**Five-axis CNC gantry router for pattern and mould shops**

**Who needs it**
- Small pattern and mould shops that cut wood, foam and aluminium. They now turn large work by hand between set-ups and lose accuracy each time.
- About 40 machines a year. Mid-priced for its class: cost matters, but not ahead of accuracy.

**Work**
- An upright tool reaches every point of a 1,220 x 2,440 mm sheet.
- Blocks up to 1,500 x 450 mm, and 700 mm high, are cut on the top and all four sides in one clamping.
- The tool tilts at least 120 degrees each way and turns at least 190 degrees each way, both at 90 degrees/s or more.
- Work of up to 1,000 kg, spread over the table. Loading height at most 800 mm.

**Cutting**
- 10 kW spindle, 24,000 rpm, HSK-63F holders.
- Eight tools of up to 5 kg, changed automatically.
- Tools standing out 180 mm or more, with a steady side force of 300 N at the tip.
- Feeds of 25 m/min level and 15 m/min upright.
- Finished surfaces within 0.1 mm.

**Site**
- Floor space 5.2 m wide and 3.3 m deep, ceiling 4.8 m, with all axes at any position.
- Ordinary industrial floor without a pit. Machine mass at most 8 t.
- 380 V three-phase, 24 kW; compressed air at 6 bar.
- Wood dust and aluminium chips all day. Daily care is limited to filling, draining and wiping.

**Safety**
- Electrical equipment and stops to EN 60204-1.
- If power or air fails, the upright axis must not fall and the tool must stay clamped.

**Supplied separately**
- Control cabinet, spindle chiller, dust extraction and safety fence.

# The design

**What the work asks of the axes**

The sheet sets two travels, 1,220 and 2,440 mm. The tilting tool sets the rest. I allow 150 mm from the tilt axis to the spindle's face and a tool 205 mm long, so a level tool needs 355 mm beside the block. Front to back that leaves 1,220 - 2 x 355 = 510 mm of block, and along the bridge 1,730 mm. Both cover the brief.

An upright travel of 950 mm lifts the long tool's tip 783 mm above the table. At the bottom, the bare spindle face stops 38 mm above it.

**Move the table or the bridge?**

A travelling bridge keeps the table still, but the bridge's four walls and rail bars weigh about 1.3 t, and with carriage, ram and head about 1.9 t, before any legs. It also needs a drive at each leg to stay square. A table with full load comes to about 1.7 t, of which the table is an estimated 0.73 t, and one central screw moves it. I fix the bridge and move the table.

The table moves along the short side of the sheet, sweeping 1,320 + 1,220 = 2,540 mm. Along the long side it would sweep 4,980 mm and use nearly all of the 5.2 m.

The base stays low. Base 490, rail with its pads and beds 101, frame and plate 110, slats and facing 21 add up to a loading height of 722 mm.

**A bridge that doesn't sag**

The bridge is a welded box 4,260 long, 520 high and 330 deep, of 15 mm S235 plate with seven diaphragms. Carriage, ram and head weigh an estimated 560 kg, or 5.5 kN. On column centres of 3,200 mm the sag is 5,500 x 3,200³ / (48 x 210,000 x 9.25 x 10⁸) = 0.02 mm. An open frame would weigh less, but it would twist under a ram that hangs 374 mm ahead of the rail seats. The closed box twists a little too, which moves the tool by roughly 0.05 mm at table height.

Six M20 screws and two 16 mm dowels hold the bridge to each column. Shimmed ties join the columns to the base. Sixteen levelling feet spread the load, so no pit is needed.

**True seats on long weldments**

Milling a 4.26 m bridge needs a large portal mill and a journey for every frame. Instead, long rails and drive housings are aligned over raw steel pads, and 3 mm of steel-filled epoxy is cast beneath them. The resin takes up the frame's bow and forms the datum shoulders. The smaller ram has its seats milled after welding.

**Level drives**

Table and carriage each have the same drive: a 2 kW servo of 9.55 N m, a 3:1 gearbox and a 40 x 40 ball screw. Force is 9.55 x 3 x 2π / 0.04 = 4.5 kN, taken as 3.8 kN after losses. That accelerates the full table at 2.2 m/s², leaving the motor's own inertia aside. At 2,000 rpm the motor gives 26.7 m/min.

The bridge screw is 3,225 mm long and turns at 625 rpm. A plain 40 mm bar of that length whirls at about 730 rpm with one end clamped and the other supported, and at about 1,060 rpm with both clamped. With a fifth held in reserve only the second passes, down to a thread core of 30 mm, so both ends get a bearing pair. Disc springs stretch the screw and follow it as it warms. A 10 mm lead would need 2,500 rpm and is out.

**The ram and its weight**

The ram is a 200 x 300 x 6 tube welded to a plate that carries the rails. Its blocks stay on the carriage. With the long tool's tip at the table, it is 1.5 m below the lower blocks, and 300 N bends the ram about 0.02 mm sideways.

Ram and head weigh about 3.5 kN (estimate). A 32 x 10 screw gives 5.4 kN rated, so the motor could carry them, but it would work hard while standing still. An 80 mm air cylinder pulls up with π/4 x (80² - 25²) x 0.6 = 2.7 kN. A 40 litre receiver keeps that force nearly even, as the stroke displaces only 4.3 litres. The motor's brake holds 19.6 x 2π / 0.01 = 12.3 kN, so the ram stays up without air or current.

**A fork for the spindle**

A one-sided arm is narrower, but it hangs a 23.5 kg spindle from one bearing and leaves no second side for the lines. I choose a fork 350 mm wide. A strain wave reducer drives one side; on the other, a hollow trunnion in a 6012 bearing leads the lines in.

| Axis | Motor and ratio | Rated | Speed |
|---|---|---|---|
| Turn | 750 W, 5:3 belt, 100:1 | 260 N m | 108°/s |
| Tilt | 400 W, 5:3 belt, 100:1 | 137 N m | 108°/s |

Tilt decides the cutting force: 137 / 0.355 = 386 N at the long tool's tip. With the tool level, its own 5 kg takes at most 5 x 9.81 x 0.355 = 17 N m of that, which leaves 337 N. Travel is ±135 degrees in tilt and ±213 in turn, with mechanical stops just beyond.

**Eight tools beside the bridge**

A carousel on the left column stays clear of the work. An air cylinder brings it in by 400 mm, and the carriage runs 50 mm past its working travel to meet it. Acetal forks clip into the holders' grooves. The slide's valve vents both ends without current, so the slide stands still.

**How the pieces are made**

At 40 machines a year I avoid patterns and press tools.
- Frames are laser-cut plate and sawn section in S235, welded and stress-relieved before their seats are made.
- Bearing housings are milled, and caps turned, from C45.
- The head's neck, yoke and arms are machined from 6061 aluminium to keep the ram light.
- The table slats and their PVC facings are the exception. A thousand a year of each section justify extrusion dies.

Rails, screws, motors, reducers, spindle, cylinders and chains are bought.

**Lines, dust and oil**

The head's lines rise through the left column and reach the ram by energy chains. They plug into a shelf high in the ram. Below it they hang free and take the turning. At the tilt axis the spindle's tails lie in five loose spirals.

Blocks have wipers, and one pump meters oil to every block and nut of the three straight axes. The pump and air unit hang on the column's outer side, within reach for filling and draining.

**Assembly and service**

The base is levelled first, then rails, drive and table. Columns and bridge follow, then the carriage. The ram is built on the bench and bolted on as one. Head, magazine and chains come next, then the ram's cover, the guards and the connector panel. Finally the spindle skims the PVC table facing level. With its screws out, the cover still hangs on two pins, and lifts off for access to the plugs.

**Check against the brief**

*Work.* The sheet is met: when it lies 6 mm behind the table's middle, the tool's centre reaches all its edges. With just 1,220 mm of travel it cannot run outside both long edges to trim them. Blocks are met, at 1,730 x 510 and 783 mm high. The lowest 180 mm or so of a side needs a tilted tool. On the left side of a 700 mm high block, the balance cylinder's flange then passes only about 2 mm from the face, so that reach is to be tested. With the ram 60 mm higher and the tool steeper, the rod's end passes 28 mm above the block instead. Tilt, turn and their speeds are met at ±135 and ±213 degrees and 108 degrees/s. Loading height is met at 722 mm. The 1,000 kg load is met: with the table it puts about 4.2 kN on each block, rated 49.5 kN.

*Cutting.* Spindle power and holders are met. Speed is met by the spindle, but the long 12 mm cutter is held to 18,000 rpm. Eight places are met; holding and changing 5 kg tools is to be tested. Tool length is met at 205 mm, and feeds at 25 m/min level and 15 upright, as the motors can give 26.7 and 20. Side force isn't shown yet: 337 N leaves 13 N m for the drag of the winding lines, which has to be measured. If they take more, the tilt axis needs a larger reducer. The 0.1 mm is to be tested. At 300 N the long cutter alone bends 0.4 mm, so finishing cuts must be far lighter. The bridge's twist has to be mapped in the control.

*Site.* Met: 4.67 m wide, 2.9 m deep, 4.28 m high with the ram up, and about 7.2 t with a timber blank. The floor needs no pit, and the 380 V, 24 kW supply and 6 bar air are met, with motors rated 17.6 kW in all. Daily care is met, as one pump oils the three straight axes. Life in dust is to be tested, as the screws have no bellows; these must be added if chips reach the nuts.

*Safety and price.* Holding the ram and tool is met by brake, with 12.3 kN against 3.5 kN, and springs. The electrical equipment and the EN 60204-1 stop are to be tested with the cabinet. Price is not costed and needs suppliers' quotes.

*Weak spots still open.* The spindle's 8 N m on a 12 mm cutter means 1,330 N, far above what the tilt axis holds, so full torque is not usable there and the control must cap it at about 1.8 N m, which is 300 N. The level motors' peak gives 28.6 x 3 = 86 N m against a 75 N m gearbox, so the drives' peak current needs a limit, and the stopping distances must be worked out again with it. A long tool can reach the table within the upright travel, and only the control prevents it, so its tool table must set a lowest height for each tool.

design.py (build123d, millimetres) builds the pieces and their assembly, and ends with product, the parts list, where each made piece names the folder of its shop programs. Its other words: bodies: what moves as one, the first standing still; joins: how the copies of a body hold; joints: a tree, each at 0 in the pose drawn; stops: copies that meet at the end of a range; couples: gears, screws, belts and cables; followers: pushed along until they touch; cables: drawn only; order: each copy with the way it comes from, and how far; show: about six seconds of the product at work; pushed: stays until it is moved on; carries: the load of its use; yearly: how many are made in a year; spec: the ratings, loads, sizes and flows of such a product; drives: what moves each axis; tools: tool points with their payload; tolerances: datums, sizes and fits that matter, by piece. Part 1 of 6:

FILE: design.py
"""Five-axis CNC router with a fixed bridge, a moving table, a fork head and an eight-place tool carousel."""

import math
from collections import defaultdict, namedtuple
from contextlib import contextmanager
from types import SimpleNamespace as Sizes

from build123d import *


UP, DOWN, LEFT, RIGHT, FORE, AFT = (0, 0, 1), (0, 0, -1), (-1, 0, 0), (1, 0, 0), (0, -1, 0), (0, 1, 0)


def pm(size, middle=0):
    return middle - size, middle + size


def span(size, middle=0):
    return pm(size / 2, middle)


def row(count, pitch, middle=0):
    return [middle + pitch * (k - (count - 1) / 2) for k in range(count)]


def grid(us, vs):
    return [(u, v) for u in us for v in vs]


def polar(radius, angle):
    return radius * math.cos(math.radians(angle)), radius * math.sin(math.radians(angle))


def ring(diameter, count, start=0):
    return [polar(diameter / 2, start + 360 * k / count) for k in range(count)]


def mirrored(half):
    return [*half, *[(-u, v) for u, v in reversed(half)]]


def at_x(x, points):
    return [(x, y, z) for y, z in points]


def at_y(y, points):
    return [(x, y, z) for x, z in points]


def at_z(z, points):
    return [(x, y, z) for x, y in points]


# ---------------------------------------------------------------- shop sizes
CLEAR = {3: 3.4, 4: 4.5, 5: 5.5, 6: 6.6, 8: 9, 10: 11, 12: 13.5, 16: 17.5, 20: 22}
COUNTERBORE = {5: 9.5, 6: 11, 8: 14, 10: 17.5, 12: 20}
PITCH = {3: 0.5, 4: 0.7, 5: 0.8, 6: 1, 8: 1.25, 10: 1.5, 12: 1.75, 16: 2, 20: 2.5, 24: 3}
SOCKET_HEAD = {3: (5.5, 2.5), 4: (7, 3), 5: (8.5, 4), 6: (10, 5), 8: (13, 6), 10: (16, 8), 12: (18, 10), 16: (24, 14), 20: (30, 17)}  # ISO 4762: head, key
BUTTON_HEAD = {4: (7.6, 2.2, 2.5), 5: (9.5, 2.75, 3), 6: (10.5, 3.3, 4)}  # ISO 7380: head, height, key
WASHER_M8 = (16, 8.4, 1.6)  # ISO 7089
LEAD_IN, SEAT_PRESS, RUBBER_PRESS = 0.5, 0.02, 0.8
FLOAT = 1.5  # behind the outer ring of a shaft's second bearing, which slides in its seat as the shaft warms
VENT = 5  # lets the air out of a box section while it is welded shut
# Every weldment is stress-relieved at 600 C and straightened before its seats are made.
GRIND = 0.5  # taken off each short ground face
SEAT_STOCK = 3  # milled off the ram's seats after welding; what stays between the rails is their datum shoulder
# Base, bridge and table are too large for the mills. Their rails, blocks and housings are aligned over the raw steel pads, and steel-filled epoxy
# is cast under them and up their sides: it takes up 2 of the frame's bow either way, and gives a true seat with datum shoulders
BED, BED_SHOULDER = 3, (8, 4)
THIN, PLATE, THICK = 15, 20, 25
PAD = PLATE + BED
JOINT_T, LOW_PAD, GROUND = THICK - GRIND, PLATE - GRIND, THICK - 2 * GRIND
SHIM_T = 3  # fitting shims, ground or chosen to suit at assembly

# ---------------------------------------------------------------- travel and pose
X_TRAVEL, Y_TRAVEL, Z_DOWN, Z_UP = 1220, 2440, 420, 530
C_RANGE, A_RANGE = 213, 135
TABLE_Y, CARRIAGE_X = -380, -45
Y_ENDS = (-Y_TRAVEL / 2 - 50, Y_TRAVEL / 2)  # on the left the carriage runs past its working travel to the magazine
TRIP = 22  # from the end of travel to a limit switch's axis: its face is clear there, and it switches 7 to 12 further on
X_OVERRUN, Y_OVERRUN, Z_OVERRUN = 35, 25, 20  # from the end of travel to the buffer: past the switch, there is room to brake from full speed

# ---------------------------------------------------------------- guides and screw drives
RAIL_35 = Sizes(w=34, h=29, waist=25, top=55, gap=7.5, block_w=70, block_l=112, steel_l=80, holes=grid(pm(25), pm(25)), deep=12, screw=35)
RAIL_30 = Sizes(w=28, h=26, waist=20.5, top=45, gap=6, block_w=60, block_l=97, steel_l=70, holes=grid(pm(20), pm(20)), deep=10, screw=25)  # ram and magazine
RAIL_PITCH, RAIL_SINK = 80, 12
DATUM_PIN, DATUM_LIP = 8, (10, 5)  # the master blocks of carriage and ram lie against two pins or a lip
NIPPLE_L, NIPPLE_DROP = 10, 9  # oil inlets of blocks and nuts
TABLE_RAIL_HOLES, BRIDGE_RAIL_HOLES, RAM_RAIL_HOLES, MAGAZINE_RAIL_HOLES = 33, 47, 21, 7

# A drive lies along its own z from the screw's shoulder; its housings stand on -y and the nut's housing faces +y.
LEVEL = Sizes(  # 40 x 40 ball screw of table and carriage
    d=40, lead=40, journal=30, groove=28.6, circlip=1.5, journal_l=72, thread_l=25, end=25, end_l=38, bearing=62, bearing_w=16, shoulder=52, spacer=40, lock_nut=45,
    nut=73, nut_l=71, flange=114, flange_t=17, flats=84, nut_holes=[polar(46.5, a) for a in (30, 150, 210, 330)], nut_screw=10,
    housing_w=140, housing_l=70, housing_h=42, housing_holes=grid(pm(58), (15, 55)),
    centre=55, top=48, length=175, pilot=80, motor_holes=ring(100, 4, 45), motor_screw=6, cap=90, cap_face=12, cap_holes=ring(76, 4, 45), coupling=65, shaft=20)
UPRIGHT = Sizes(  # 32 x 10 ball screw of the ram
    d=32, lead=10, journal=25, groove=23.9, circlip=1.2, journal_l=65, thread_l=18, end=20, end_l=30, bearing=52, bearing_w=15, shoulder=44, spacer=33, lock_nut=38,
    nut=50, nut_l=78, flange=80, flange_t=12, flats=62, nut_holes=[polar(32.5, a) for a in (0, 45, 135, 180, 225, 315)], nut_screw=8,
    housing_w=110, housing_l=76, housing_h=36, housing_holes=grid(pm(45), (30, 62)),
    centre=60, top=62, length=165, pilot=110, motor_holes=ring(145, 4, 45), motor_screw=8, cap=80, cap_face=62, cap_holes=ring(66, 4, 45), coupling=55, shaft=22)
BRACKET_W, BRACKET_FACE, BRACKET_WALL, BRACKET_BOLT_X, BOLT_GRIP = 145, 2, 12, 58, 45
POCKET_W, POCKET_FLOOR, POCKET_R, MOTOR_WALL, MOTOR_BORE, PILOT_DEPTH = 84, 38, 16, 20, 70, 6
LID_W, LID_ZS, LID_T, LID_SCREWS = 122, (-160, -40), 2, grid(pm(54), (-62, -105))  # over the coupling
CAP_GAP, BUFFER_SEAT, BUFFER_L = 0.3, 5, 30
SPACER_L, LOCK_NUT_L, COUPLING_L, NUT_PLAY = 18, 12, 70, 0.1
TAIL_W, TAIL_Z, TAIL_WALL, TAIL_BOLTS, TAIL_JOURNAL = 130, (-28, 24), 7, grid(pm(50), (-15, 11)), 21
TAIL_BUFFER_Z = TAIL_Z[0] + BUFFER_SEAT - BUFFER_L
TENSION_L, TENSION_BOLTS, TENSION_DOWELS = 78, grid(pm(BRACKET_BOLT_X), (-14, -62)), grid(pm(BRACKET_BOLT_X), [-38])
# Four stacks of six disc springs on the far bearing cap stretch the bridge's screw with 2.6 kN, and 1.9 kN when it is 10 K warmer
TENSION_FACE, SPRING_STACK, SPRING_FREE = BRACKET_FACE - 1, (12.5, 6.2, 4.7), 6
SCREW_PAD_W, DRIVE_PAD_L, END_PAD_L, TAIL_PAD_Z = 270, 200, 150, -20
GEAR_RATIO, GEARBOX_L, GEARBOX_FLANGE, GEARBOX_SQUARE, GEARBOX_SHAFT_L = 3, 100, 12, 90, 50
ADAPTER_L, ADAPTER_HOLES = 20, ring(66, 4, 45)
HUB_KEY_WAY, HUB_KEY_AT = 10, (0, LEVEL.pilot / 2 - 1.5, 18 - GEARBOX_L)  # a key reaches the clamp on the motor's shaft through this plugged hole

SERVO_130 = Sizes(frame=130, length=215, flange=14, pilot=110, holes=ring(145, 4, 45), screw=8, shaft=22, shaft_l=55, rotor=80, key=0, plug=(26, 18), plugs=(135, 190))  # standard 130 flange
BRAKED_130 = Sizes(**{**vars(SERVO_130), "length": 300, "plugs": (190, 275)})
SERVO_80 = Sizes(frame=80, length=170, flange=8, pilot=70, holes=ring(90, 4, 45), screw=6, shaft=19, shaft_l=35, rotor=44, key=6, plug=(26, 18), plugs=(110, 150))
SERVO_60 = Sizes(frame=60, length=140, flange=7, pilot=50, holes=ring(70, 4, 45), screw=5, shaft=14, shaft_l=30, rotor=32, key=5, plug=(16, 4), plugs=(49, 67))
# Keyed plugs with their sockets, and push-in unions, where the head's lines part
FITTINGS = {"Power": Sizes(thread=20, pitch=1.5, d=26, l=55), "Signal": Sizes(thread=12, pitch=1, d=15, l=40), "Coolant": Sizes(thread=14, pitch=1, d=17, l=22), "Air": Sizes(thread=12, pitch=1, d=14, l=20)}
JUNCTION_T, FITTING_TAIL, ELBOW_NECK = 6, 14, 5
OILER_W, OILER_PITCH, OILER_NIPPLE = 25, 14, 8  # the oil distributors
SWITCH_W, SWITCH_H, SWITCH_LOOP, SWITCH_HOLES = 40, 55, 60, [(-13, -13), (13, 13)]

# ---------------------------------------------------------------- base, about its own middle
BASE_Y, BASE_W, BASE_L, BASE_TOP = -530, 1760, 2800, 490
BEAM_W, BEAM_H, BEAM_WALL = 200, 350, 12
BEAM_X, BASE_UNDER, BASE_INNER = (BASE_W - BEAM_W) / 2, BASE_TOP - BEAM_H, BASE_W - 2 * BEAM_W
SOLE_Z = 65
SOLE_TOP = SOLE_Z + THICK
LEG_YS, LEG_L, LEG_X, EAR_Z, FOOT_X = (-1300, -480, 480, 1300), 200, (675, 955), (170, 240), 917
FOOT_D, FOOT_H, FOOT_STUD = 130, 35, 125
CROSS_W, CROSS_H, CROSS_WALL, CROSS_TOP = 200, 250, 10, 415
TABLE_TAIL_Y = -1260
TABLE_NUT_AT = LEVEL.cap_face - BUFFER_SEAT + BUFFER_L + X_OVERRUN + X_TRAVEL // 2 + LEVEL.flange_t
TABLE_SCREW_L = TABLE_NUT_AT + LEVEL.nut_l + X_TRAVEL // 2 + X_OVERRUN - TAIL_BUFFER_Z
TABLE_SHOULDER_Y = TABLE_TAIL_Y + TABLE_SCREW_L
DRIVE_PAD_Y, TAIL_PAD_Y = TABLE_SHOULDER_Y - BASE_Y + (LEVEL.length - BRACKET_FACE) / 2, TABLE_TAIL_Y - BASE_Y - TAIL_PAD_Z
CROSS_YS = (-1070, TAIL_PAD_Y, 20, DRIVE_PAD_Y, 1270)
DECK_T, DECK_SCREW_XS, DECK_HOLE, DECK_WAY = 5, (-600, -250, 250, 600), (-400, 1050), 80
RAIL_PAD_W = 60
TABLE_RAIL_Z = BASE_TOP + PAD
TABLE_SCREW_Z = CROSS_TOP + PAD + LEVEL.centre
TABLE_SWITCH_X, TABLE_TRIP = -100, X_TRAVEL / 2 + TRIP  # both switches sense the side of the nut's housing
REAR_SWITCH_Y = TABLE_SHOULDER_Y - TABLE_NUT_AT + TABLE_TRIP - BASE_Y
FRONT_SWITCH_Z = TABLE_NUT_AT + LEVEL.housing_l + TABLE_TRIP - TABLE_SCREW_L
RATING_PLATE, RATING_PLATE_AT = (130, 1, 80), (795, 420)

# ---------------------------------------------------------------- table, about its middle
TABLE_D = 1320
FRAME_W, FRAME_D, FRAME_TUBE, FRAME_WALL, TUBE_CAP_T = 2500, 1280, 100, 8, 5
RIB_XS = [side * x for side in (-1, 1) for x in (125, 400, 690, 870, 1200)]
TABLE_BLOCKS, BLOCK_PAD, NUT_PAD = grid(pm(BEAM_X), pm(420)), (280, 120), (350, 120)
BLOCK_TOP = TABLE_RAIL_Z + RAIL_35.top
FRAME_Z = BLOCK_TOP + PAD
NUT_PAD_Z = TABLE_SCREW_Z + LEVEL.housing_h + SHIM_T + BED
NUT_PAD_Y = TABLE_SHOULDER_Y - TABLE_NUT_AT - LEVEL.housing_l / 2 - TABLE_Y
NUT_PAD_HOLES = [(x, LEVEL.housing_l / 2 - z) for x, z in LEVEL.housing_holes]
TABLE_PLATE_T = 10
SLAT_Z = FRAME_Z + FRAME_TUBE + TABLE_PLATE_T
SLAT_W, SLAT_H, SLAT_LIP, SLAT_PITCH = 92, 15, 6, 102  # leaves T-slots with a throat of 10
FACING_T, SKIM = 6, 3  # the facings lie hard on the slats, and the finished machine skims them level with its own spindle
DOVETAIL_X, DOVETAIL, DOVETAIL_PLAY = 23, (10, 13, 2.5), 0.15  # neck, foot, depth
SLAT_XS, SLAT_SCREW_YS = row(25, SLAT_PITCH), pm(560)
TABLE_TOP = SLAT_Z + SLAT_H + FACING_T
BLANK_W, BLANK_LAYERS, BLANK_AT = 780, (160, 80), (35, -20)
STRAP_XS, STRAP_TOE, STRAP_HEEL, STRAP_ZS, STRAP_SCREW = row(3, 3 * SLAT_PITCH, SLAT_PITCH / 2), 25, (55, 75), (20, 48), 15  # behind the blank

# ---------------------------------------------------------------- columns, about the middle of the front face
COLUMN_X, COLUMN_W, COLUMN_D = 1600, 530, 400
PLINTH_W, PLINTH_Y, PLINTH_TOP = 550, (-10, 700), 720
STEP_Z, STEP_D, COLUMN_FOOT_D, RIB_Z, RIB_D = 1605, 530, 660, 1150, 560
SOLE_W, SOLE_Y, COLUMN_FEET, ANCHOR_HOLES = 680, (-80, 900), grid(pm(220), (-45, 840)), grid(pm(308), (60, 400, 740))
BRIDGE_UNDER = 2150
CAP_TOP = BRIDGE_UNDER - JOINT_T
COLUMN_TOP = CAP_TOP - JOINT_T
CAP_X, CAP_BOLTS = (-315, 530), grid([-290], pm(100)) + grid((310, 490), pm(165))
CAP_DOWELS = [(-290, 0), (400, 0)]
GUSSET_H, GUSSET_YS = 260, pm(120)
CABLE_WAY, BUNDLE_WAY, LEAD_WAY = 150, 60, 28
HATCH, HATCH_Z, PANEL, PANEL_T = (340, 380), 400, (420, 460), 5
PANEL_SCREWS = grid(pm(190), row(3, 210)) + grid([0], pm(210))
EARTH_AT, EARTH_LUG_L, EARTH_LUG_T, TOOTHED_WASHER = (-60, 560), 32, 2, (15, 8.4, 0.8)
INLET_AT, INLET_D = (-195, 160), 90
UNDER_HOLE, SIDE_HOLE = (520, 135), (120, 950)
TIE_AT, TIE_TUBE, TIE_FLANGE = (200, 290), (160, 120, 10), (260, 220)
# The bridge sets the columns' spacing; the ties are drawn up last, over their shims and through wide holes.
TIE_BOLTS, TIE_WASHER = grid(pm(105), pm(85)), (45, 17, 6)
TIE_X = (BASE_W / 2 + THICK, COLUMN_X - PLINTH_W / 2 - SHIM_T)
GUARD_X, GUARD_Z, GUARD_OUT, GUARD_IN, GUARD_H = 242, 985, 465, 330, 284
GUARD_D, GUARD_WALL, GUARD_R, RUNG_D, RUNGS = 25, 2, 50, 20, [(-135, -GUARD_OUT, 0), (0, -330, 90)]
GUARD_FOOT, GUARD_FOOT_HOLES = (40, 8, 96), grid([0], pm(33))
SOCKET_SPOTS, SOCKET_CUT, SOCKET_HOLES = grid([-80], (-150, -95, -40)), (112, 36), grid(pm(65), pm(16))  # size 24 B heavy connectors
UNION_SPOTS, VALVE_AT, VALVE_SIZE, VALVE_HOLES = grid((40, 85), [-150]), (95, -40), (120, 60, 90), grid(pm(52), [0])
# The air unit and the oil pump hang on the left plinth's outer side, where they are read, set, drained and filled
SERVICE_HOLE, AIR_UNIT_AT, PUMP_AT, SERVICE_LUG_T = (530, 450), (300, 570), (330, 330), 4
AIR_UNIT, AIR_UNIT_HOLES, PUMP, PUMP_HOLES = (80, 240, 70), grid(pm(135), [25]), (120, 130, 60), grid(pm(78), [0])
BOARD, BOARD_T, BOARD_AT, BOARD_HOLES, STANDOFF_H, TERMINAL_H = (160, 90), 1.6, (-60, 100), grid(pm(74), pm(39)), 10, 7

# ---------------------------------------------------------------- bridge, about the screw's height on the rail seats
BRIDGE_L, BRIDGE_H, BRIDGE_INNER = 4260, 520, 300
BRIDGE_Z = BRIDGE_UNDER + BRIDGE_H / 2
BAND_H, BAND_T, BRIDGE_RAIL_Z = 110, 65 + BED, 230
BRIDGE_Y = (BAND_T + THIN, BAND_T + THIN + BRIDGE_INNER)  # inside the box
BRIDGE_BACK = BRIDGE_Y[1] + THIN
BRIDGE_MID = sum(BRIDGE_Y) / 2
DIAPHRAGM_XS, DIAPHRAGM_T = [*row(5, 650), *pm(1900)], 12
BRIDGE_SHOULDER_X, BRIDGE_SCREW_L = -1600, 3225
BRIDGE_SCREW_Y = BAND_T - PAD - LEVEL.centre
MOTOR_LEAD_HOLES = [(BRIDGE_SHOULDER_X - LEVEL.length - GEARBOX_L - ADAPTER_L - z, -120) for z in SERVO_130.plugs]
STOP_Y, STOP_LUG, STOP_BUFFER = 230, (PLATE, 60, 58), (40, 30)
STOP_XS = [end + side * (STOP_LUG[0] + Y_OVERRUN + STOP_BUFFER[1]) for side, end in zip((-1, 1), Y_ENDS)]
TRAY_L, TRAY_W, TRAY_LEGS, TRAY_T, TRAY_Z, TRAY_XS = 1750, 150, (110, 60), 3, 70, (-575, 1175)
TRAY_SCREWS = grid(row(4, 540), [90])
RECEIVER_D, RECEIVER_L, RECEIVER_Y, RECEIVER_FOOT, RECEIVER_AT, RECEIVER_HOLES = 240, 900, 135, 8, (-950, -100), grid(pm(300), pm(135))  # behind the bridge

# ---------------------------------------------------------------- energy chains
LINK, CHAIN_WALL = 45, 5
BRIDGE_CHAIN = Sizes(w=120, h=50, side=8, radius=125, run=820, back=865, rise=77, sag=625, tip=150, holes=grid([20], pm(35)))  # its bend lies behind the bridge
RAM_CHAIN = Sizes(w=46, h=44, side=5, radius=130, run=634, back=353, rise=0, tip=LINK, holes=grid([20], pm(9)))
CHAIN_START_X, CHAIN_Y = 330, BRIDGE_BACK + TRAY_W / 2
CHAIN_Z = TRAY_Z + TRAY_T + BRIDGE_CHAIN.h / 2
CHAIN_END_X = CHAIN_START_X + BRIDGE_CHAIN.run - BRIDGE_CHAIN.back - CARRIAGE_X
CHAIN_END_Z = CHAIN_Z + 2 * BRIDGE_CHAIN.radius + BRIDGE_CHAIN.rise
RAM_CHAIN_X, RAM_CHAIN_Y = 118, -15
COMB = (4, 10, 2.5, 10)  # a tooth's width, length and height, and their pitch: every line is tied to the combs in both end links
TABLE_CHAIN = Sizes(w=26, h=21, side=3, radius=70, run=380, back=520, rise=0, tip=LINK, holes=grid([20], pm(5)))  # for the table's oil line
TABLE_CHAIN_END, OIL_BRACKET, OIL_BRACKET_T, TABLE_OILER_AT = (-500, 700), ((-520, -330), (600, 700)), 10, (-400, 670)  # behind and under the table
BUNDLE_CLAMP, BUNDLE_WINDOW, BUNDLE_CLAMP_HOLES = (190, 15), (120, 66), grid(pm(80), pm(80))  # it carries the lines that hang in the column

# ---------------------------------------------------------------- carriage, about the ram's centre plane
CARRIAGE_XS, CARRIAGE_ZS = (-280, 355), (-300, 325)
CARRIAGE_BACK = -RAIL_35.top
CARRIAGE_FRONT = CARRIAGE_BACK - GROUND
CARRIAGE_BLOCKS, CARRIAGE_NUT_X = grid((-240, 300), pm(BRIDGE_RAIL_Z)), 20
CARRIAGE_PINS = [(x + along, z + (RAIL_35.block_w + DATUM_PIN) / 2) for x, z in CARRIAGE_BLOCKS if z > 0 for along in pm(25)]  # the carriage hangs on these
CARRIAGE_NUT_HOLES = [(CARRIAGE_NUT_X + z, x) for x, z in LEVEL.housing_holes]
BRIDGE_NUT_AT = CARRIAGE_X + CARRIAGE_NUT_X - BRIDGE_SHOULDER_X
ROOF_X, ROOF_BACK, ROOF_TOP = (-160, CARRIAGE_XS[1]), 565, CARRIAGE_ZS[1] + THIN
BRIDGE_SWITCHES = grid((ROOF_X[0] + Y_ENDS[0] - TRIP, ROOF_X[1] + Y_ENDS[1] + TRIP), [330])  # they sense the ends of the roof
HOOD_X, HOOD_T = (200, 375), 5
ROOF_OILER_AT, ROOF_OIL_HOLE = (0, 85), (0, -35)
SADDLE_W, SADDLE_ZS, SADDLE_GRIP = 410, (-270, ROOF_TOP), 13
SADDLE_FRONT = CARRIAGE_FRONT - GROUND
SADDLE_BOLTS, SADDLE_DOWELS, RAM_SWITCH_AT = grid(pm(180), row(3, 250, 40)), grid(pm(180), [165]), (-180, -80)
RAM_RAIL_X, SPACER_H, KEY_ROOM, FIXTURE_HOLES = 110, 54, 18, grid(pm(50), (-130, 160))
RAM_BLOCKS = grid(pm(RAM_RAIL_X), (-185, 250))  # the right ones are the master rail's
SPACER_PINS = grid([0], pm(24))
SADDLE_PINS = [(x + u, z + v) for x, z in RAM_BLOCKS[2:] for u, v in SPACER_PINS]
RAM_NUT_HOLES = [(x, ROOF_TOP - z) for x, z in UPRIGHT.housing_holes]
BALANCE = Sizes(bore=80, stroke=1050, square=94, dead=128, cap=43, holes=grid(pm(36), pm(36)), screw=10, collar=45, collar_l=34, rod=25, out=46, thread=20, pitch=1.5, thread_l=40)  # ISO 15552
BALANCE_FLANGE = Sizes(w=44, l=80, t=20, holes=grid([0], pm(30)), screw=8, way=34)  # each rod floats 2 mm sideways in its flange
BALANCE_AT, BALANCE_Z = (280, -165), 60
PERCH_W, PERCH_H, PERCH_BOLTS = 110, 130, grid(pm(35, BALANCE_AT[0]), (-70, -5))

# ---------------------------------------------------------------- ram, about the middle of its lower face
RAM_Z, RAM_H, RAM_PLATE_W, RAM_PLATE_Z = 1600, 1850, 300, 10
RAM_TUBE, RAM_TUBE_TOP = (200, 300, 6), 1550
HAND_HOLE, HAND_HOLE_ZS = 140, (130, 300)  # to the C drive's belt and plugs
TUBE_FIXTURE_HOLES = grid(pm(70), (45, 420, 1400))  # for the mill's fixture
RAM_FRONT = RAM_TUBE[1] / 2
RAM_PLATE_T = THICK - SEAT_STOCK
RAM_BACK = RAM_FRONT + RAM_PLATE_T
AXIS_Y = SADDLE_FRONT - SPACER_H - RAIL_30.top - RAM_BACK
RAM_RAIL_Z, MOTOR_GAP = 855, 4  # the motor's flange stands clear of the plate's top edge
RAM_SHOULDER_Z = RAM_H + MOTOR_GAP - UPRIGHT.length
RAM_NUT_AT = round(RAM_Z + RAM_SHOULDER_Z - BRIDGE_Z - ROOF_TOP)
RAM_SCREW_L = RAM_NUT_AT + UPRIGHT.nut_l + Z_UP + Z_OVERRUN - TAIL_BUFFER_Z
RAM_TAIL_Z = RAM_SHOULDER_Z - RAM_SCREW_L
RAM_LAND_W = 2 * RAM_RAIL_X - RAIL_30.w  # the rails lie against the edges of these lands
RAM_LAND_ZS = ((RAM_PLATE_Z, RAM_TAIL_Z - TAIL_Z[1] - 10), (RAM_TAIL_Z - TAIL_Z[0] + 10, RAM_SHOULDER_Z - 10))
COVER_W, COVER_FRONT, COVER_BEVEL, COVER_T, COVER_R = 280, -192, 70, 2, 3
COVER_SCREW_YS, COVER_SCREW_ZS = (-90, 40), (12, RAM_H - PLATE / 2)
COVER_TOP_Y, COVER_PINS, COVER_PIN_H = 20, grid(pm(80), [-40]), 10  # the cover hangs by its top on two pins until it is lifted off
# Every line of the head is plugged into a shelf high in the ram; the 1.6 m that hang free below it take the C axis's twist
JUNCTION_Z, JUNCTION_XS, JUNCTION_YS = 1640, pm(100), (20, RAM_FRONT)
RAM_JUNCTIONS = {"spindle": ("Power", -75, 105), "flow": ("Coolant", -75, 70), "return": ("Coolant", -75, 40), "A power": ("Power", -40, 70), "C power": ("Power", -40, 105), "sensors": ("Signal", 75, 105),
                 "release": ("Air", 75, 70), "purge": ("Air", 75, 40), "blast": ("Air", 40, 40), "A encoder": ("Signal", 40, 70), "C encoder": ("Signal", 40, 105)}
ROD_ARM_Z = 270
DOG_ZS = [BRIDGE_Z + RAM_SWITCH_AT[1] - RAM_Z + z for z in (Z_DOWN + TRIP + PLATE / 2, -Z_UP - TRIP - PLATE / 2)]
CHAIN_LID_Y = RAM_CHAIN_Y - 2 * RAM_CHAIN.radius - AXIS_Y
LID_HOLE_Y = CHAIN_LID_Y - 15
TAB_T, TAB_RISE = 5, 14  # the cover lifts off its pins under the chains' end links
MAST_TOP = RAM_Z + RAM_H + TAB_RISE + RAM_CHAIN.back - RAM_CHAIN.run + LINK - BRIDGE_Z

# ---------------------------------------------------------------- head
# Hollow strain wave units of sizes 40 and 32, with their belts and motors
REDUCER_C = Sizes(flange=175, flange_t=14, holes=ring(158, 12, 15), screw=6, body=140, depth=40, out_z=30, bore=46, shaft=55, out=118, out_holes=ring(88, 12, 15), hub=64, hub_z=48, hub_holes=ring(55, 6))
REDUCER_A = Sizes(flange=147, flange_t=11, holes=ring(132, 12, 15), screw=5, body=115, depth=32.5, out_z=25, bore=36, shaft=44, out=97, out_holes=ring(72, 12, 15), hub=54, hub_z=39.5, hub_holes=ring(45, 6))
WAVE_RATIO, REGISTER = 100, 2
BELT_PITCH, BELT_W, BELT_LAND, BELT_BACK, GROOVE_W, GROOVE_DEPTH = 5, 15, 0.57, 1.2, 3.2, 2.2  # HTD 5M
BELT_C = Sizes(large=50, small=30, teeth=75)
BELT_A = Sizes(large=40, small=24, teeth=108)
PULLEY_W, PULLEY_RECESS, PULLEY_HUB_L = 18, 6, 8
NECK_D, NECK_H, NECK_FLOOR = 280, 36, 12
NECK_BOLTS, NECK_DOWELS = grid(pm(108), pm(55)) + grid(pm(45), [-112]), grid(pm(120), [0])
C_SEAT = NECK_FLOOR + REDUCER_C.flange_t - NECK_H
POSTS, POST_H, MOTOR_PLATE_T = grid(pm(72), [70]) + grid(pm(50), [108]), 64, 6
FORK_TOP, FORK_BOTTOM, FORK_D, FORK_R = 232, -90, 200, 20
PIVOT_Z = RAM_Z + C_SEAT - REDUCER_C.out_z + REGISTER - FORK_TOP
ARM_X, RIM, END_RIM, ARM_POCKET_R = (78, 150), 18, 10, 12
YOKE_Z, YOKE_ROOF, YOKE_LID_T = 152, 14, 2
RIM_Y = (FORK_D - RIM) / 2
YOKE_BOLTS, YOKE_DOWELS, YOKE_GRIP = grid(pm(RIM_Y), (170, 214)), grid(pm(RIM_Y), [192]), 32
YOKE_LID_SCREWS, SHELL_SCREWS = grid(pm(35), pm(RIM_Y)), grid(pm(RIM_Y), (-55, 145))
SHELL_T, SHELL_WALL, SHELL_EDGE, SHELL_GRIP = 25, 5, 12, 10
DRIVE_FLOOR, A_MOTOR_X, A_LEDGE_Z, A_MOTOR_Y, A_WINDOW, A_WINDOW_R = 88, 117, 105, 46, (70, 70), 11
A_PLATE_SCREWS = [(-2, 205), (-2, 140), (65, 137)]
IDLE_FLOOR, IDLE_WINDOW = 100, (140, 64)
IDLE_WINDOW_Z = YOKE_Z + IDLE_WINDOW[1] / 2
# The spindle's tails wind in five loose clock springs round the A axis, two lines in each, and are plugged into a row of elbows behind the idle arm's cover.
ELBOW_YS = {"spindle": -53, "sensors": -29, "flow": -10, "return": 9, "release": 27, "purge": 44, "blast": 61}
ELBOW_PLATE, ELBOW_PLATE_SCREWS = (pm(80), (132, 220)), grid(pm(73), [141])
COIL_X, COIL_PITCH, COIL_R, CURL_R, GLAND = -122, 8.5, 67.5, 19.5, (42, 8)
# Stops beyond the travel: a pin on the trunnion meets two cushioned pins in the idle arm, and a pin on the yoke pushes a loose dog round to a pin in the neck.
A_STOP, A_STOP_R, A_STOP_PIN, A_STOP_BUSH, TRUNNION_PIN_R = A_RANGE + 1, 72, 10, (18, 15), 42
A_STOP_PIN_L, TRUNNION_PIN_L, PIN_PRESS = 36, 40, 0.01  # ISO 8734 pins, m6 in holes reamed H7
A_STOP_PINS = [polar(A_STOP_R, 90 + side * (A_STOP + math.degrees(math.asin((A_STOP_PIN + A_STOP_BUSH[0]) / 2 / A_STOP_R)))) for side in (-1, 1)]
HOLDER_RELIEF, HOLDER_RELIEF_R = (pm(25), (88, 125), 12), 8  # the tool holder clears the yoke by 3 degrees past the stop
C_STOP, C_STOP_PIN, DOG_GROOVE, DOG_GROOVE_H, DOG_T, DOG_PLAY = C_RANGE + 2, (46, -RIM_Y), (192, 216), 11, 12, 0.6
DOG_ARC = 360 - C_STOP - 2 * math.degrees(math.asin(SOCKET_HEAD[6][0] / 2 / math.hypot(*C_STOP_PIN)))
TRUNNION = Sizes(flange=120, flange_t=14, journal=60, bore=44, shoulder=68, bearing=95, bearing_w=18, holes=ring(100, 6), spigot=3)
LINER_D, LINER_BORE, LINER_L, LINER_PRESS, LINER_COLLAR = 44, 40, 116, 0.08, (50, 2)
SLEEVE_D, SLEEVE_ZS = 48, (-7, 25)  # it ties the head's lines to the liner, so that no twist or pull reaches their plugs in the fork
SPINDLE_W, SPINDLE_D, SPINDLE_ZS, NOSE_Z = 120, 144, (-95, 134), -150
CHEEK_T, CHEEK_H, CHEEK_R, CHEEK_BOLTS, CHEEK_PILOT, CHEEK_GRIP, KEY_WAY = 16, 156, 10, grid(pm(60), pm(62)), 50, 7, 15
HSK_FLANGE, HSK_TAPER, HSK_SHANK, HSK_PRESS = 63, (38, 35.5), 25, 0.02  # HSK-63F: the drawbar pulls the hollow taper tight
HSK_GROOVE, HSK_GROOVE_Z, HSK_ROOT, HSK_FLANK = 55, -18, 3.75, math.tan(math.radians(30))  # its gripper groove, a V of 60 degrees
CUTTER_D, TOOL_L = 12, 205  # so far out of its collet, the carbide shank first bends at about 29000 rpm; the tool table holds it to 18000

# ---------------------------------------------------------------- tool magazine, about the disc's axis at the height of the floor
MAGAZINE_X, POCKETS, POCKET_CIRCLE = -1940, 8, 540
DISC_D, DISC_T, DISC_TOP, DISC_SCREWS = 440, 8, 1484, ring(70, 4, 45)
TOOL_FORK_T, TOOL_FORK_HOLES, RIB_TIP, JAW_OUT, JAW_END, BARB = 10, grid([-65], pm(13)), 3.5, 38, 22, 2.5
JAW_SLIT, JAW_ROOT = 10, -52  # the slit makes each jaw a long spring; their barbs, at 25 degrees, draw a holder home and keep it with about 200 N
BOOM_X, BOOM_Z, BOOM_TUBE = (-300, 335), 1690, (120, 200, 6)
# The boom's shim is chosen, and its mount shifted in its wide holes, until the pockets stand under the spindle.
BOOM_BACK = -PLATE - SHIM_T - AXIS_Y
BOOM_FRONT = BOOM_BACK - BOOM_TUBE[0]
MOUNT_X, MOUNT_H, MOUNT_BOLTS, MOUNT_WASHER = (80, 325), 290, grid((120, 285), pm(124, BOOM_Z)), (35, 13, 5)
MAGAZINE_RAIL_X, SLIDE_BLOCK_X = 10, -175
SLIDE_BACK = BOOM_FRONT - LOW_PAD - RAIL_30.top
SLIDE_FRONT = SLIDE_BACK - THIN
SLIDE_X, SLIDE_TOP, SHELF_Z, SHELF_T = (-320, -75), 1790, 1560, 12
BUNDLE_X, BUNDLE_W, BUNDLE_H, SHELF_TAIL = -240, 48, 8, 295  # the slide's cables leave it at the back, under the boom
CLEAT_Y, CLEAT_W, CLEAT_H, CLEAT_HOLES = 275, 76, 14, grid(pm(31), [0])
PUSHER = Sizes(bore=40, stroke=400, square=54, dead=105, cap=33, holes=grid(pm(19), pm(19)), screw=6, collar=35, collar_l=21, rod=16, out=40, thread=12, pitch=1.25, thread_l=24)  # ISO 15552, with the rod 10 longer
PUSHER_FLANGE = Sizes(w=32, l=56, t=12, holes=grid([0], pm(20)), screw=6, way=24)
PUSHER_AT, LUG_T = (118, 1890), 10
PUSHER_X = BOOM_X[1] + LUG_T - PUSHER.stroke - PUSHER.out
INDEXER_L, INDEXER_PILOT, INDEXER_HOLES, INDEXER_SHAFT, INDEXER_KEY = 200, LEVEL.pilot, LEVEL.motor_holes, 20, 6  # size 90 planetary
INDEXER_SQUARE, INDEXER_PLUG, INDEXER_PLUGS = 60, (16, 10), (175, 140)
REED_L, REED_H, REED_X = 30, 6, 9  # the cylinder's end switches
HUB_D, HUB_L, HUB_FLANGE, HUB_FLANGE_T, HUB_SPIGOT = 44, 56, 90, 10, 36


# ================================================================ features
ON_TOP, BELOW = (Align.CENTER, Align.CENTER, Align.MIN), (Align.CENTER, Align.CENTER, Align.MAX)


def facing(point, way, along=None):
    """A place whose z points that way."""
    return Plane(point, x_dir=along, z_dir=way).location


def slab(xs, ys, zs, mode=Mode.ADD):
    """A block between two values on each axis."""
    with Locations((sum(xs) / 2, sum(ys) / 2, sum(zs) / 2)):
        Box(abs(xs[1] - xs[0]), abs(ys[1] - ys[0]), abs(zs[1] - zs[0]), mode=mode)


def holes(points, face, d, depth):
    """Holes that start at the points, in a face that looks that way."""
    with Locations(*[facing(point, face) for point in points]):
        Cylinder(d / 2, depth, align=BELOW, mode=Mode.SUBTRACT)


def counterbores(points, face, screw, depth, grip):
    holes(points, face, CLEAR[screw], depth)
    holes(points, face, COUNTERBORE[screw], depth - grip)


def bosses(points, face, d, height, mode=Mode.ADD):
    with Locations(*[facing(point, face) for point in points]):
        Cylinder(d / 2, height, align=ON_TOP, mode=mode)


def seat(point, face, d, depth):
    """A bore with its lead-in."""
    holes([point], face, d, depth)
    with Locations(facing(point, face)):
        Cone(d / 2, d / 2 + LEAD_IN, LEAD_IN, align=BELOW, mode=Mode.SUBTRACT)


def across(axis, limits):
    """The sketch plane at one limit that faces the other; its coordinates are the two other axes, in order."""
    low, high = sorted(limits)
    return {"x": Plane.YZ.offset(low), "y": Plane.XZ.offset(-high), "z": Plane.XY.offset(low)}[axis], high - low


def prism(axis, limits, corners, radius=0, mode=Mode.ADD):
    """An outline, extruded along an axis."""
    plane, length = across(axis, limits)
    with BuildSketch(plane) as outline:
        Polygon(*corners, align=None)
        if radius:
            fillet(outline.vertices(), radius)
    extrude(outline.sketch, amount=length, dir=plane.z_dir, mode=mode)


def rounded(axis, limits, us, vs, radius, mode=Mode.ADD):
    """A rectangle with round corners, extruded along an axis."""
    prism(axis, limits, [(us[0], vs[0]), (us[1], vs[0]), (us[1], vs[1]), (us[0], vs[1])], radius, mode)


def slots(axis, limits, points, screw):
    """Short slots along the second sketch axis, for setting a belt's tension."""
    plane, length = across(axis, limits)
    with BuildSketch(plane) as outline:
        with Locations(*points):
            SlotCenterToCenter(4, CLEAR[screw], rotation=90)
    extrude(outline.sketch, amount=length, dir=plane.z_dir, mode=Mode.SUBTRACT)


def box_tube(axis, limits, w, h, wall, middle=(0, 0)):
    rounded(axis, limits, span(w, middle[0]), span(h, middle[1]), 2 * wall)
    rounded(axis, limits, span(w - 2 * wall, middle[0]), span(h - 2 * wall, middle[1]), wall, Mode.SUBTRACT)


def vent(height, wall):
    holes([(0, 0, -height / 2)], DOWN, VENT, wall)


def turned(profile, mode=Mode.ADD):
    """A profile of (diameter, z), revolved about z."""
    with BuildSketch(Plane.XZ) as half:
        Polygon(*[(d / 2, z) for d, z in profile], align=None)
    revolve(half.sketch, Axis.Z, mode=mode)


def sleeve(outer, inner, zs, mode=Mode.ADD):
    turned([(inner, zs[0]), (outer, zs[0]), (outer, zs[1]), (inner, zs[1])], mode)


def hexagon(flats, zs, mode=Mode.ADD):
    prism("z", zs, ring(flats / math.cos(math.pi / 6), 6), mode=mode)


def folded(axis, limits, line, thickness, radius):
    """Sheet that follows a line of left-hand bends, which is its outer face."""
    plane, length = across(axis, limits)
    with BuildSketch(plane) as section:
        with BuildLine():
            FilletPolyline(*line, radius=radius + thickness)
            offset(amount=thickness, side=Side.LEFT)
        make_face()
    extrude(section.sketch, amount=length, dir=plane.z_dir)


def moved(points, by):
    return [(u + by[0], v + by[1]) for u, v in points]


def seen(frame, points):
    """Points of a frame, in the coordinates that the frame is given in."""
    return [tuple((frame * Pos(point)).position) for point in points]


def rail_holes(count, middle=0):
    return row(count, RAIL_PITCH, middle)


def bracket_bolts(s):
    return grid(pm(BRACKET_BOLT_X), (-30, 40 - s.length))


def bracket_dowels(s):
    return grid(pm(BRACKET_BOLT_X), [5 - s.length / 2])


def pitch_radius(teeth):
    return teeth * BELT_PITCH / (2 * math.pi)


def belt_centres(belt):
    """The distance between the pulleys at which the belt is taut."""
    large, small = pitch_radius(belt.large), pitch_radius(belt.small)
    free = belt.teeth * BELT_PITCH - math.pi * (large + small)
    return (free + math.sqrt(free**2 - 8 * (large - small) ** 2)) / 4


def belt_slant(belt):
    return math.asin((pitch_radius(belt.large) - pitch_radius(belt.small)) / belt_centres(belt))


C_MOTOR_Y = belt_centres(BELT_C)
A_MOTOR_AT = (A_MOTOR_Y, math.sqrt(belt_centres(BELT_A) ** 2 - A_MOTOR_Y**2))
RAM_DRIVE = facing((0, RAM_BACK + UPRIGHT.centre, RAM_SHOULDER_Z), DOWN, LEFT)


# ================================================================ base
def make_base_beam():
    with BuildPart() as beam:
        box_tube("y", span(BASE_L - 2 * PLATE), BEAM_W, BEAM_H, BEAM_WALL)
        vent(BEAM_H, BEAM_WALL)
    return beam.part


def make_front_beam():
    with BuildPart() as beam:
        box_tube("x", span(BASE_INNER), BEAM_W, BEAM_H, BEAM_WALL)
        vent(BEAM_H, BEAM_WALL)
    return beam.part


def make_cross_member():
    with BuildPart() as member:
        box_tube("x", span(BASE_INNER), CROSS_W, CROSS_H, CROSS_WALL)
        holes(at_z(CROSS_H / 2, grid(DECK_SCREW_XS, [0])), UP, 6, CROSS_WALL)
    return member.part


LEG_OUTLINE = [(LEG_X[0], BASE_UNDER), (LEG_X[0], SOLE_TOP), (LEG_X[1], SOLE_TOP), (LEG_X[1], EAR_Z[0]), (BASE_W / 2, EAR_Z[1])]


def make_base_end_plate():
    with BuildPart() as plate:
        prism("y", span(PLATE), mirrored([*LEG_OUTLINE, (BASE_W / 2, BASE_TOP)]))
    return plate.part


def make_leg_cheek():
    with BuildPart() as cheek:
        prism("y", span(PLATE), moved([*LEG_OUTLINE, (BASE_W / 2, BASE_UNDER)], (-FOOT_X, -SOLE_TOP)))
    return cheek.part


def make_leg_sole():
    with BuildPart() as sole:
        slab([x - FOOT_X for x in LEG_X], span(LEG_L), (-THICK, 0))
        holes([(0, 0, 0)], UP, 24, THICK)
    return sole.part


def make_rail_pad():
    with BuildPart() as pad:
        slab(span(RAIL_PAD_W), span(TABLE_RAIL_HOLES * RAIL_PITCH + 20), (0, PLATE))
        holes(at_z(PLATE, grid([0], rail_holes(TABLE_RAIL_HOLES))), UP, 8, PLATE)
    return pad.part


def screw_pad(middle, length, bolts, bolt, dowels):
    """The steel under one of a screw's housings, in the drive's coordinates."""
    slab(span(SCREW_PAD_W), (-PLATE, 0), span(length, middle))
    holes(at_y(0, bolts), AFT, bolt, PLATE)
    if dowels:
        holes(at_y(0, dowels), AFT, 10, PLATE)


def make_drive_pad():
    with BuildPart() as pad:
        screw_pad((BRACKET_FACE - LEVEL.length) / 2, DRIVE_PAD_L, bracket_bolts(LEVEL), 12, bracket_dowels(LEVEL))
    return pad.part


def make_tail_pad():
    with BuildPart() as pad:
        screw_pad(TAIL_PAD_Z, END_PAD_L, TAIL_BOLTS, 10, [])
        holes(at_y(0, moved(SWITCH_HOLES, (TABLE_SWITCH_X, FRONT_SWITCH_Z))), AFT, 5, 12)
    return pad.part


def make_tension_pad():
    with BuildPart() as pad:
        screw_pad(-TENSION_L / 2, END_PAD_L, TENSION_BOLTS, 12, TENSION_DOWELS)
    return pad.part


TABLE_CHAIN_Y = TABLE_Y + TABLE_CHAIN_END[1] + TABLE_CHAIN.run - TABLE_CHAIN.back


def chain_holes(y):
    """Under an end link of the table's chain."""
    return [(TABLE_CHAIN_END[0] + side, y - along) for along, side in TABLE_CHAIN.holes]


def make_deck():
    with BuildPart() as deck:
        slab(span(BASE_INNER - 4), (PLATE + BEAM_W + 2 - BASE_L / 2, BASE_L / 2 - PLATE - 2), (0, DECK_T))
        for y, length in ((DRIVE_PAD_Y, DRIVE_PAD_L), (TAIL_PAD_Y, END_PAD_L)):
            rounded("z", (0, DECK_T), span(SCREW_PAD_W + 24), span(length + 24, y), 10, Mode.SUBTRACT)
        holes(at_z(DECK_T, grid(DECK_SCREW_XS, CROSS_YS)), UP, 8, DECK_T)
        holes(at_z(DECK_T, [DECK_HOLE]), UP, DECK_WAY, DECK_T)
        holes(at_z(DECK_T, moved(SWITCH_HOLES, (TABLE_SWITCH_X, REAR_SWITCH_Y))), UP, 5, DECK_T)
        holes(at_z(DECK_T, chain_holes(TABLE_CHAIN_Y - BASE_Y)), UP, CLEAR[5], DECK_T)
    return deck.part


def make_rating_plate():
    with BuildPart() as plate:
        rounded("y", (-RATING_PLATE[1], 0), span(RATING_PLATE[0]), span(RATING_PLATE[2]), 4)
    return plate.part


def make_tie_pad():
    with BuildPart() as pad:
        slab((0, THICK), span(TIE_FLANGE[0]), span(TIE_FLANGE[1]))
        holes(at_x(THICK, TIE_BOLTS), RIGHT, 16, THICK)
    return pad.part


def make_tie_flange(thickness=PLATE):
    with BuildPart() as flange:
        slab((0, thickness), span(TIE_FLANGE[0]), span(TIE_FLANGE[1]))
        holes(at_x(thickness, TIE_BOLTS), RIGHT, CLEAR[20], thickness)
    return flange.part


def make_tie_shim():
    return make_tie_flange(SHIM_T)


def make_tie_tube():
    with BuildPart() as tube:
        box_tube("x", span(TIE_X[1] - TIE_X[0] - 2 * PLATE), *TIE_TUBE)
        vent(*TIE_TUBE[1:])
    return tube.part


# ================================================================ table
def make_table_beam():
    with BuildPart() as beam:
        box_tube("x", span(FRAME_W - 2 * TUBE_CAP_T), FRAME_TUBE, FRAME_TUBE, FRAME_WALL)
        vent(FRAME_TUBE, FRAME_WALL)
    return beam.part


def make_table_beam_cap():
    with BuildPart() as cap:
        rounded("x", span(TUBE_CAP_T), span(FRAME_TUBE - 4), span(FRAME_TUBE - 4), 2 * FRAME_WALL - 2)
    return cap.part


def make_table_rib():
    with BuildPart() as rib:
        box_tube("y", span(FRAME_D - 2 * FRAME_TUBE), FRAME_TUBE, FRAME_TUBE, FRAME_WALL)
        vent(FRAME_TUBE, FRAME_WALL)
    return rib.part


def make_block_pad():
    with BuildPart() as pad:
        slab(span(BLOCK_PAD[0]), span(BLOCK_PAD[1]), (0, PLATE))
        holes(at_z(0, RAIL_35.holes), DOWN, CLEAR[8], PLATE)
    return pad.part


def make_nut_pad():
    with BuildPart() as pad:
        slab(span(NUT_PAD[0]), span(NUT_PAD[1]), (0, FRAME_Z - NUT_PAD_Z))
        holes(at_z(0, NUT_PAD_HOLES), DOWN, CLEAR[10], FRAME_Z - NUT_PAD_Z)
    return pad.part


def oiler_holes(outlets):
    return grid(span((outlets + 1) * OILER_PITCH), [0])


def make_oil_bracket():
    with BuildPart() as bracket:
        slab(*OIL_BRACKET, (-OIL_BRACKET_T, 0))
        holes(at_z(0, chain_holes(TABLE_CHAIN_END[1])), UP, CLEAR[5], OIL_BRACKET_T)
        holes(at_z(0, moved(oiler_holes(5), TABLE_OILER_AT)), UP, 5, OIL_BRACKET_T)
    return bracket.part


def make_table_plate():
    with BuildPart() as plate:
        slab(span(FRAME_W), span(FRAME_D), (-TABLE_PLATE_T, 0))
        holes(at_z(0, TABLE_BLOCKS), UP, 110, TABLE_PLATE_T)  # a key reaches the blocks' screws through these
        holes([(0, NUT_PAD_Y, 0)], UP, 160, TABLE_PLATE_T)
        holes(at_z(0, grid(SLAT_XS, (0, *SLAT_SCREW_YS))), UP, 6, TABLE_PLATE_T)
    return plate.part


def dovetail(top, play):
    """The right one, from its outer side to its inner."""
    neck, foot, depth = (size - play for size in DOVETAIL)
    return [(DOVETAIL_X + neck / 2, top), (DOVETAIL_X + foot / 2, top - depth), (DOVETAIL_X - foot / 2, top - depth), (DOVETAIL_X - neck / 2, top)]


def facing_section(thickness):
    return mirrored([*dovetail(0, DOVETAIL_PLAY)[::-1], (SLAT_W / 2, 0), (SLAT_W / 2, thickness)])


WEB_Z = SLAT_H - SLAT_LIP
SLAT_SECTION = mirrored([(5, WEB_Z), (5, 0), (10, 0), (10, WEB_Z), (36, WEB_Z), (36, 0), (42, 0), (42, WEB_Z), (SLAT_W / 2, WEB_Z), (SLAT_W / 2, SLAT_H), *dovetail(SLAT_H, 0)])
# The end screws are sunk under the facing; the middle one's head stands in it and pins it, so that it grows freely both ways
SLAT_COUNTERSINK, SLAT_ACCESS, FACING_PIN_HOLE = 13.5, 14, 10.6


def make_slat():
    with BuildPart() as slat:
        prism("y", span(TABLE_D), SLAT_SECTION)
        with Locations(*at_z(SLAT_H, grid([0], SLAT_SCREW_YS))):
            CounterSinkHole(CLEAR[6] / 2, SLAT_COUNTERSINK / 2, SLAT_LIP, 90)
        holes([(0, 0, SLAT_H)], UP, CLEAR[6], SLAT_LIP)
    return slat.part


def make_slat_facing():
    with BuildPart() as strip:
        prism("y", span(TABLE_D), facing_section(FACING_T))
        holes(at_z(FACING_T, grid([0], SLAT_SCREW_YS)), UP, SLAT_ACCESS, FACING_T)
        holes([(0, 0, FACING_T)], UP, FACING_PIN_HOLE, FACING_T)
    return strip.part

def make_strap_clamp():
    """Its toe presses on the floor of a pocket in the blank, whose back lies on y = 0; its heel stands on the table."""
    under, top = STRAP_ZS
    with BuildPart() as strap:
        prism("x", span(THICK), [(-STRAP_TOE, under), (STRAP_HEEL[0], under), (STRAP_HEEL[0], 0), (STRAP_HEEL[1], 0), (STRAP_HEEL[1], top), (10 - STRAP_TOE, top), (-STRAP_TOE, top - 10)])
        holes([(0, STRAP_SCREW, top)], UP, CLEAR[8], top - under)
    return strap.part


# ================================================================ columns
PLINTH_ZS = (SOLE_TOP, PLINTH_TOP - THIN)
PLINTH_SIDE_YS = (PLINTH_Y[0] + PLATE, PLINTH_Y[1] - PLATE)
COLUMN_INNER = COLUMN_W - 2 * PLATE
SLOPE = math.degrees(math.atan((COLUMN_FOOT_D - STEP_D) / (STEP_Z - PLINTH_TOP)))
SLOPE_L = 868


def make_column_sole():
    with BuildPart() as sole:
        slab(span(SOLE_W), SOLE_Y, (-THICK, 0))
        holes(at_z(0, COLUMN_FEET), UP, 24, THICK)
        holes(at_z(0, ANCHOR_HOLES), UP, 28, THICK)
        holes(at_z(0, [EARTH_AT]), UP, 8, 16)
    return sole.part


def make_right_plinth_front():
    with BuildPart() as plate:
        slab(span(PLINTH_W), (0, PLATE), PLINTH_ZS)
    return plate.part


def make_left_plinth_front():
    with BuildPart() as plate:
        add(make_right_plinth_front())
        holes(at_y(0, [INLET_AT]), FORE, INLET_D, PLATE)
    return plate.part


def make_plinth_back():
    with BuildPart() as plate:
        slab(span(PLINTH_W), (-PLATE, 0), PLINTH_ZS)
        rounded("y", (-PLATE, 0), span(HATCH[0]), span(HATCH[1], HATCH_Z), 15, Mode.SUBTRACT)
        holes(at_y(0, moved(PANEL_SCREWS, (0, HATCH_Z))), AFT, 6, PLATE)
    return plate.part


def make_plinth_outer_side():
    with BuildPart() as plate:
        slab(span(PLATE), PLINTH_SIDE_YS, PLINTH_ZS)
    return plate.part


def make_plinth_service_side():
    with BuildPart() as plate:
        add(make_plinth_outer_side())
        holes(at_x(PLATE / 2, moved(AIR_UNIT_HOLES, AIR_UNIT_AT) + moved(PUMP_HOLES, PUMP_AT)), RIGHT, 6, PLATE)
        holes(at_x(PLATE / 2, [SERVICE_HOLE]), RIGHT, BUNDLE_WAY, PLATE)
    return plate.part


def make_plinth_inner_side():
    with BuildPart() as plate:
        add(make_plinth_outer_side())
        holes(at_x(PLATE / 2, moved(TIE_BOLTS, TIE_AT)), RIGHT, 16, PLATE)
        holes(at_x(PLATE / 2, [UNDER_HOLE]), RIGHT, BUNDLE_WAY, PLATE)  # for the table drive's cables
    return plate.part


def column_floor(width, ys):
    """A level plate of the column, with the cable way through it."""
    slab(span(width), ys, (-THIN, 0))
    holes([(0, COLUMN_D / 2, 0)], UP, CABLE_WAY, THIN)


def make_plinth_top():
    with BuildPart() as plate:
        column_floor(PLINTH_W, PLINTH_Y)
    return plate.part


def make_column_rib():
    with BuildPart() as plate:
        column_floor(COLUMN_INNER, (PLATE, RIB_D))
    return plate.part


def make_column_step():
    with BuildPart() as plate:
        column_floor(COLUMN_INNER, (PLATE, STEP_D))
    return plate.part


def make_right_column_front():
    with BuildPart() as plate:
        slab(span(COLUMN_W), (0, PLATE), (0, COLUMN_TOP - PLINTH_TOP))
        for z in span(GUARD_H, GUARD_Z - PLINTH_TOP):
            holes(at_y(0, moved(GUARD_FOOT_HOLES, (GUARD_X, z))), FORE, 8, PLATE)
    return plate.part


def make_left_column_front():
    with BuildPart() as plate:
        add(mirror(make_right_column_front(), Plane.YZ, mode=Mode.PRIVATE))
        holes(at_y(0, moved(MOUNT_BOLTS, (MAGAZINE_X + COLUMN_X, -PLINTH_TOP))), FORE, 12, PLATE)
    return plate.part


def make_column_side():
    step, top = STEP_Z - PLINTH_TOP, COLUMN_TOP - PLINTH_TOP
    with BuildPart() as plate:
        prism("x", span(PLATE), [(PLATE, 0), (COLUMN_FOOT_D, 0), (STEP_D, step), (COLUMN_D, step), (COLUMN_D, top), (PLATE, top)])
    return plate.part


def make_cabled_column_side():
    with BuildPart() as plate:
        add(make_column_side())
        holes(at_x(PLATE / 2, moved([SIDE_HOLE], (0, -PLINTH_TOP))), RIGHT, BUNDLE_WAY, PLATE)
    return plate.part


def make_column_slope():
    with BuildPart() as plate:
        slab(span(COLUMN_INNER), (-PLATE, 0), (8, 8 + SLOPE_L))
    return plate.part


def make_column_back():
    with BuildPart() as plate:
        slab(span(COLUMN_INNER), (-PLATE, 0), (0, COLUMN_TOP - STEP_Z))
    return plate.part


def make_column_gusset():
    reach = CAP_X[1] - COLUMN_W / 2
    with BuildPart() as gusset:
        prism("y", span(THIN), [(0, 0), (reach, 0), (reach, -THIN), (THIN, -GUSSET_H), (0, -GUSSET_H)])
    return gusset.part


def bridge_joint(bolt_hole):
    slab(CAP_X, span(COLUMN_D), (0, JOINT_T))
    holes(at_z(JOINT_T, CAP_BOLTS), UP, bolt_hole, JOINT_T)
    holes(at_z(JOINT_T, CAP_DOWELS), UP, 16, JOINT_T)  # drilled and reamed through cap and foot together, once the bridge is square to the table
    holes([(0, 0, JOINT_T)], UP, CABLE_WAY, JOINT_T)


def make_column_cap():
    with BuildPart() as cap:
        bridge_joint(CLEAR[20])
    return cap.part


def make_access_cover():
    with BuildPart() as cover:
        rounded("y", (0, PANEL_T), span(PANEL[0]), span(PANEL[1]), 10)
        holes(at_y(PANEL_T, PANEL_SCREWS), AFT, CLEAR[6], PANEL_T)
    return cover.part


def make_connector_panel():
    with BuildPart() as panel:
        add(make_access_cover())
        for x, z in SOCKET_SPOTS:
            rounded("y", (0, PANEL_T), span(SOCKET_CUT[0], x), span(SOCKET_CUT[1], z), 3, Mode.SUBTRACT)
            holes(at_y(PANEL_T, moved(SOCKET_HOLES, (x, z))), AFT, 4, PANEL_T)
        holes(at_y(PANEL_T, UNION_SPOTS), AFT, 16.5, PANEL_T)
        holes(at_y(PANEL_T, moved(VALVE_HOLES, VALVE_AT)), AFT, CLEAR[5], PANEL_T)
        holes(at_y(PANEL_T, moved(BOARD_HOLES, BOARD_AT)), AFT, 3, PANEL_T)
    return panel.part


def make_signal_board():
    with BuildPart() as board:
        slab(span(BOARD[0]), span(BOARD[1]), (0, BOARD_T))
        holes(at_z(BOARD_T, BOARD_HOLES), UP, 3.2, BOARD_T)
    return board.part


def make_guard_hoop():
    half = [(0, 0), (0, -GUARD_OUT), (-GUARD_IN, -GUARD_OUT)]
    with BuildPart() as hoop:
        with BuildLine():
            FilletPolyline(*at_z(GUARD_H / 2, half), *at_z(-GUARD_H / 2, half[::-1]), radius=GUARD_R)
        with BuildSketch(Plane((0, 0, GUARD_H / 2), z_dir=FORE)):
            Circle(GUARD_D / 2)
            Circle(GUARD_D / 2 - GUARD_WALL, mode=Mode.SUBTRACT)
        sweep()
    return hoop.part


RUNG_L, RUNG_GAP = GUARD_H - 18, 0.8


def make_guard_rung():
    with BuildPart() as rung:
        sleeve(RUNG_D, RUNG_D - 2 * GUARD_WALL, span(RUNG_L))
        holes(at_x(RUNG_D, grid([0], span(GUARD_H - RUNG_GAP))), RIGHT, GUARD_D, 2 * RUNG_D)  # coped to the hoop, with a root gap
    return rung.part


def make_guard_foot():
    with BuildPart() as foot:
        rounded("y", (-GUARD_FOOT[1], 0), span(GUARD_FOOT[0]), span(GUARD_FOOT[2]), 8)
        holes(at_y(0, GUARD_FOOT_HOLES), AFT, CLEAR[8], GUARD_FOOT[1])
    return foot.part


# ================================================================ bridge
def make_bridge_front():
    with BuildPart() as plate:
        slab(span(BRIDGE_L), (0, THIN), span(BRIDGE_H))
        holes(at_y(0, MOTOR_LEAD_HOLES), FORE, LEAD_WAY, THIN)
    return plate.part
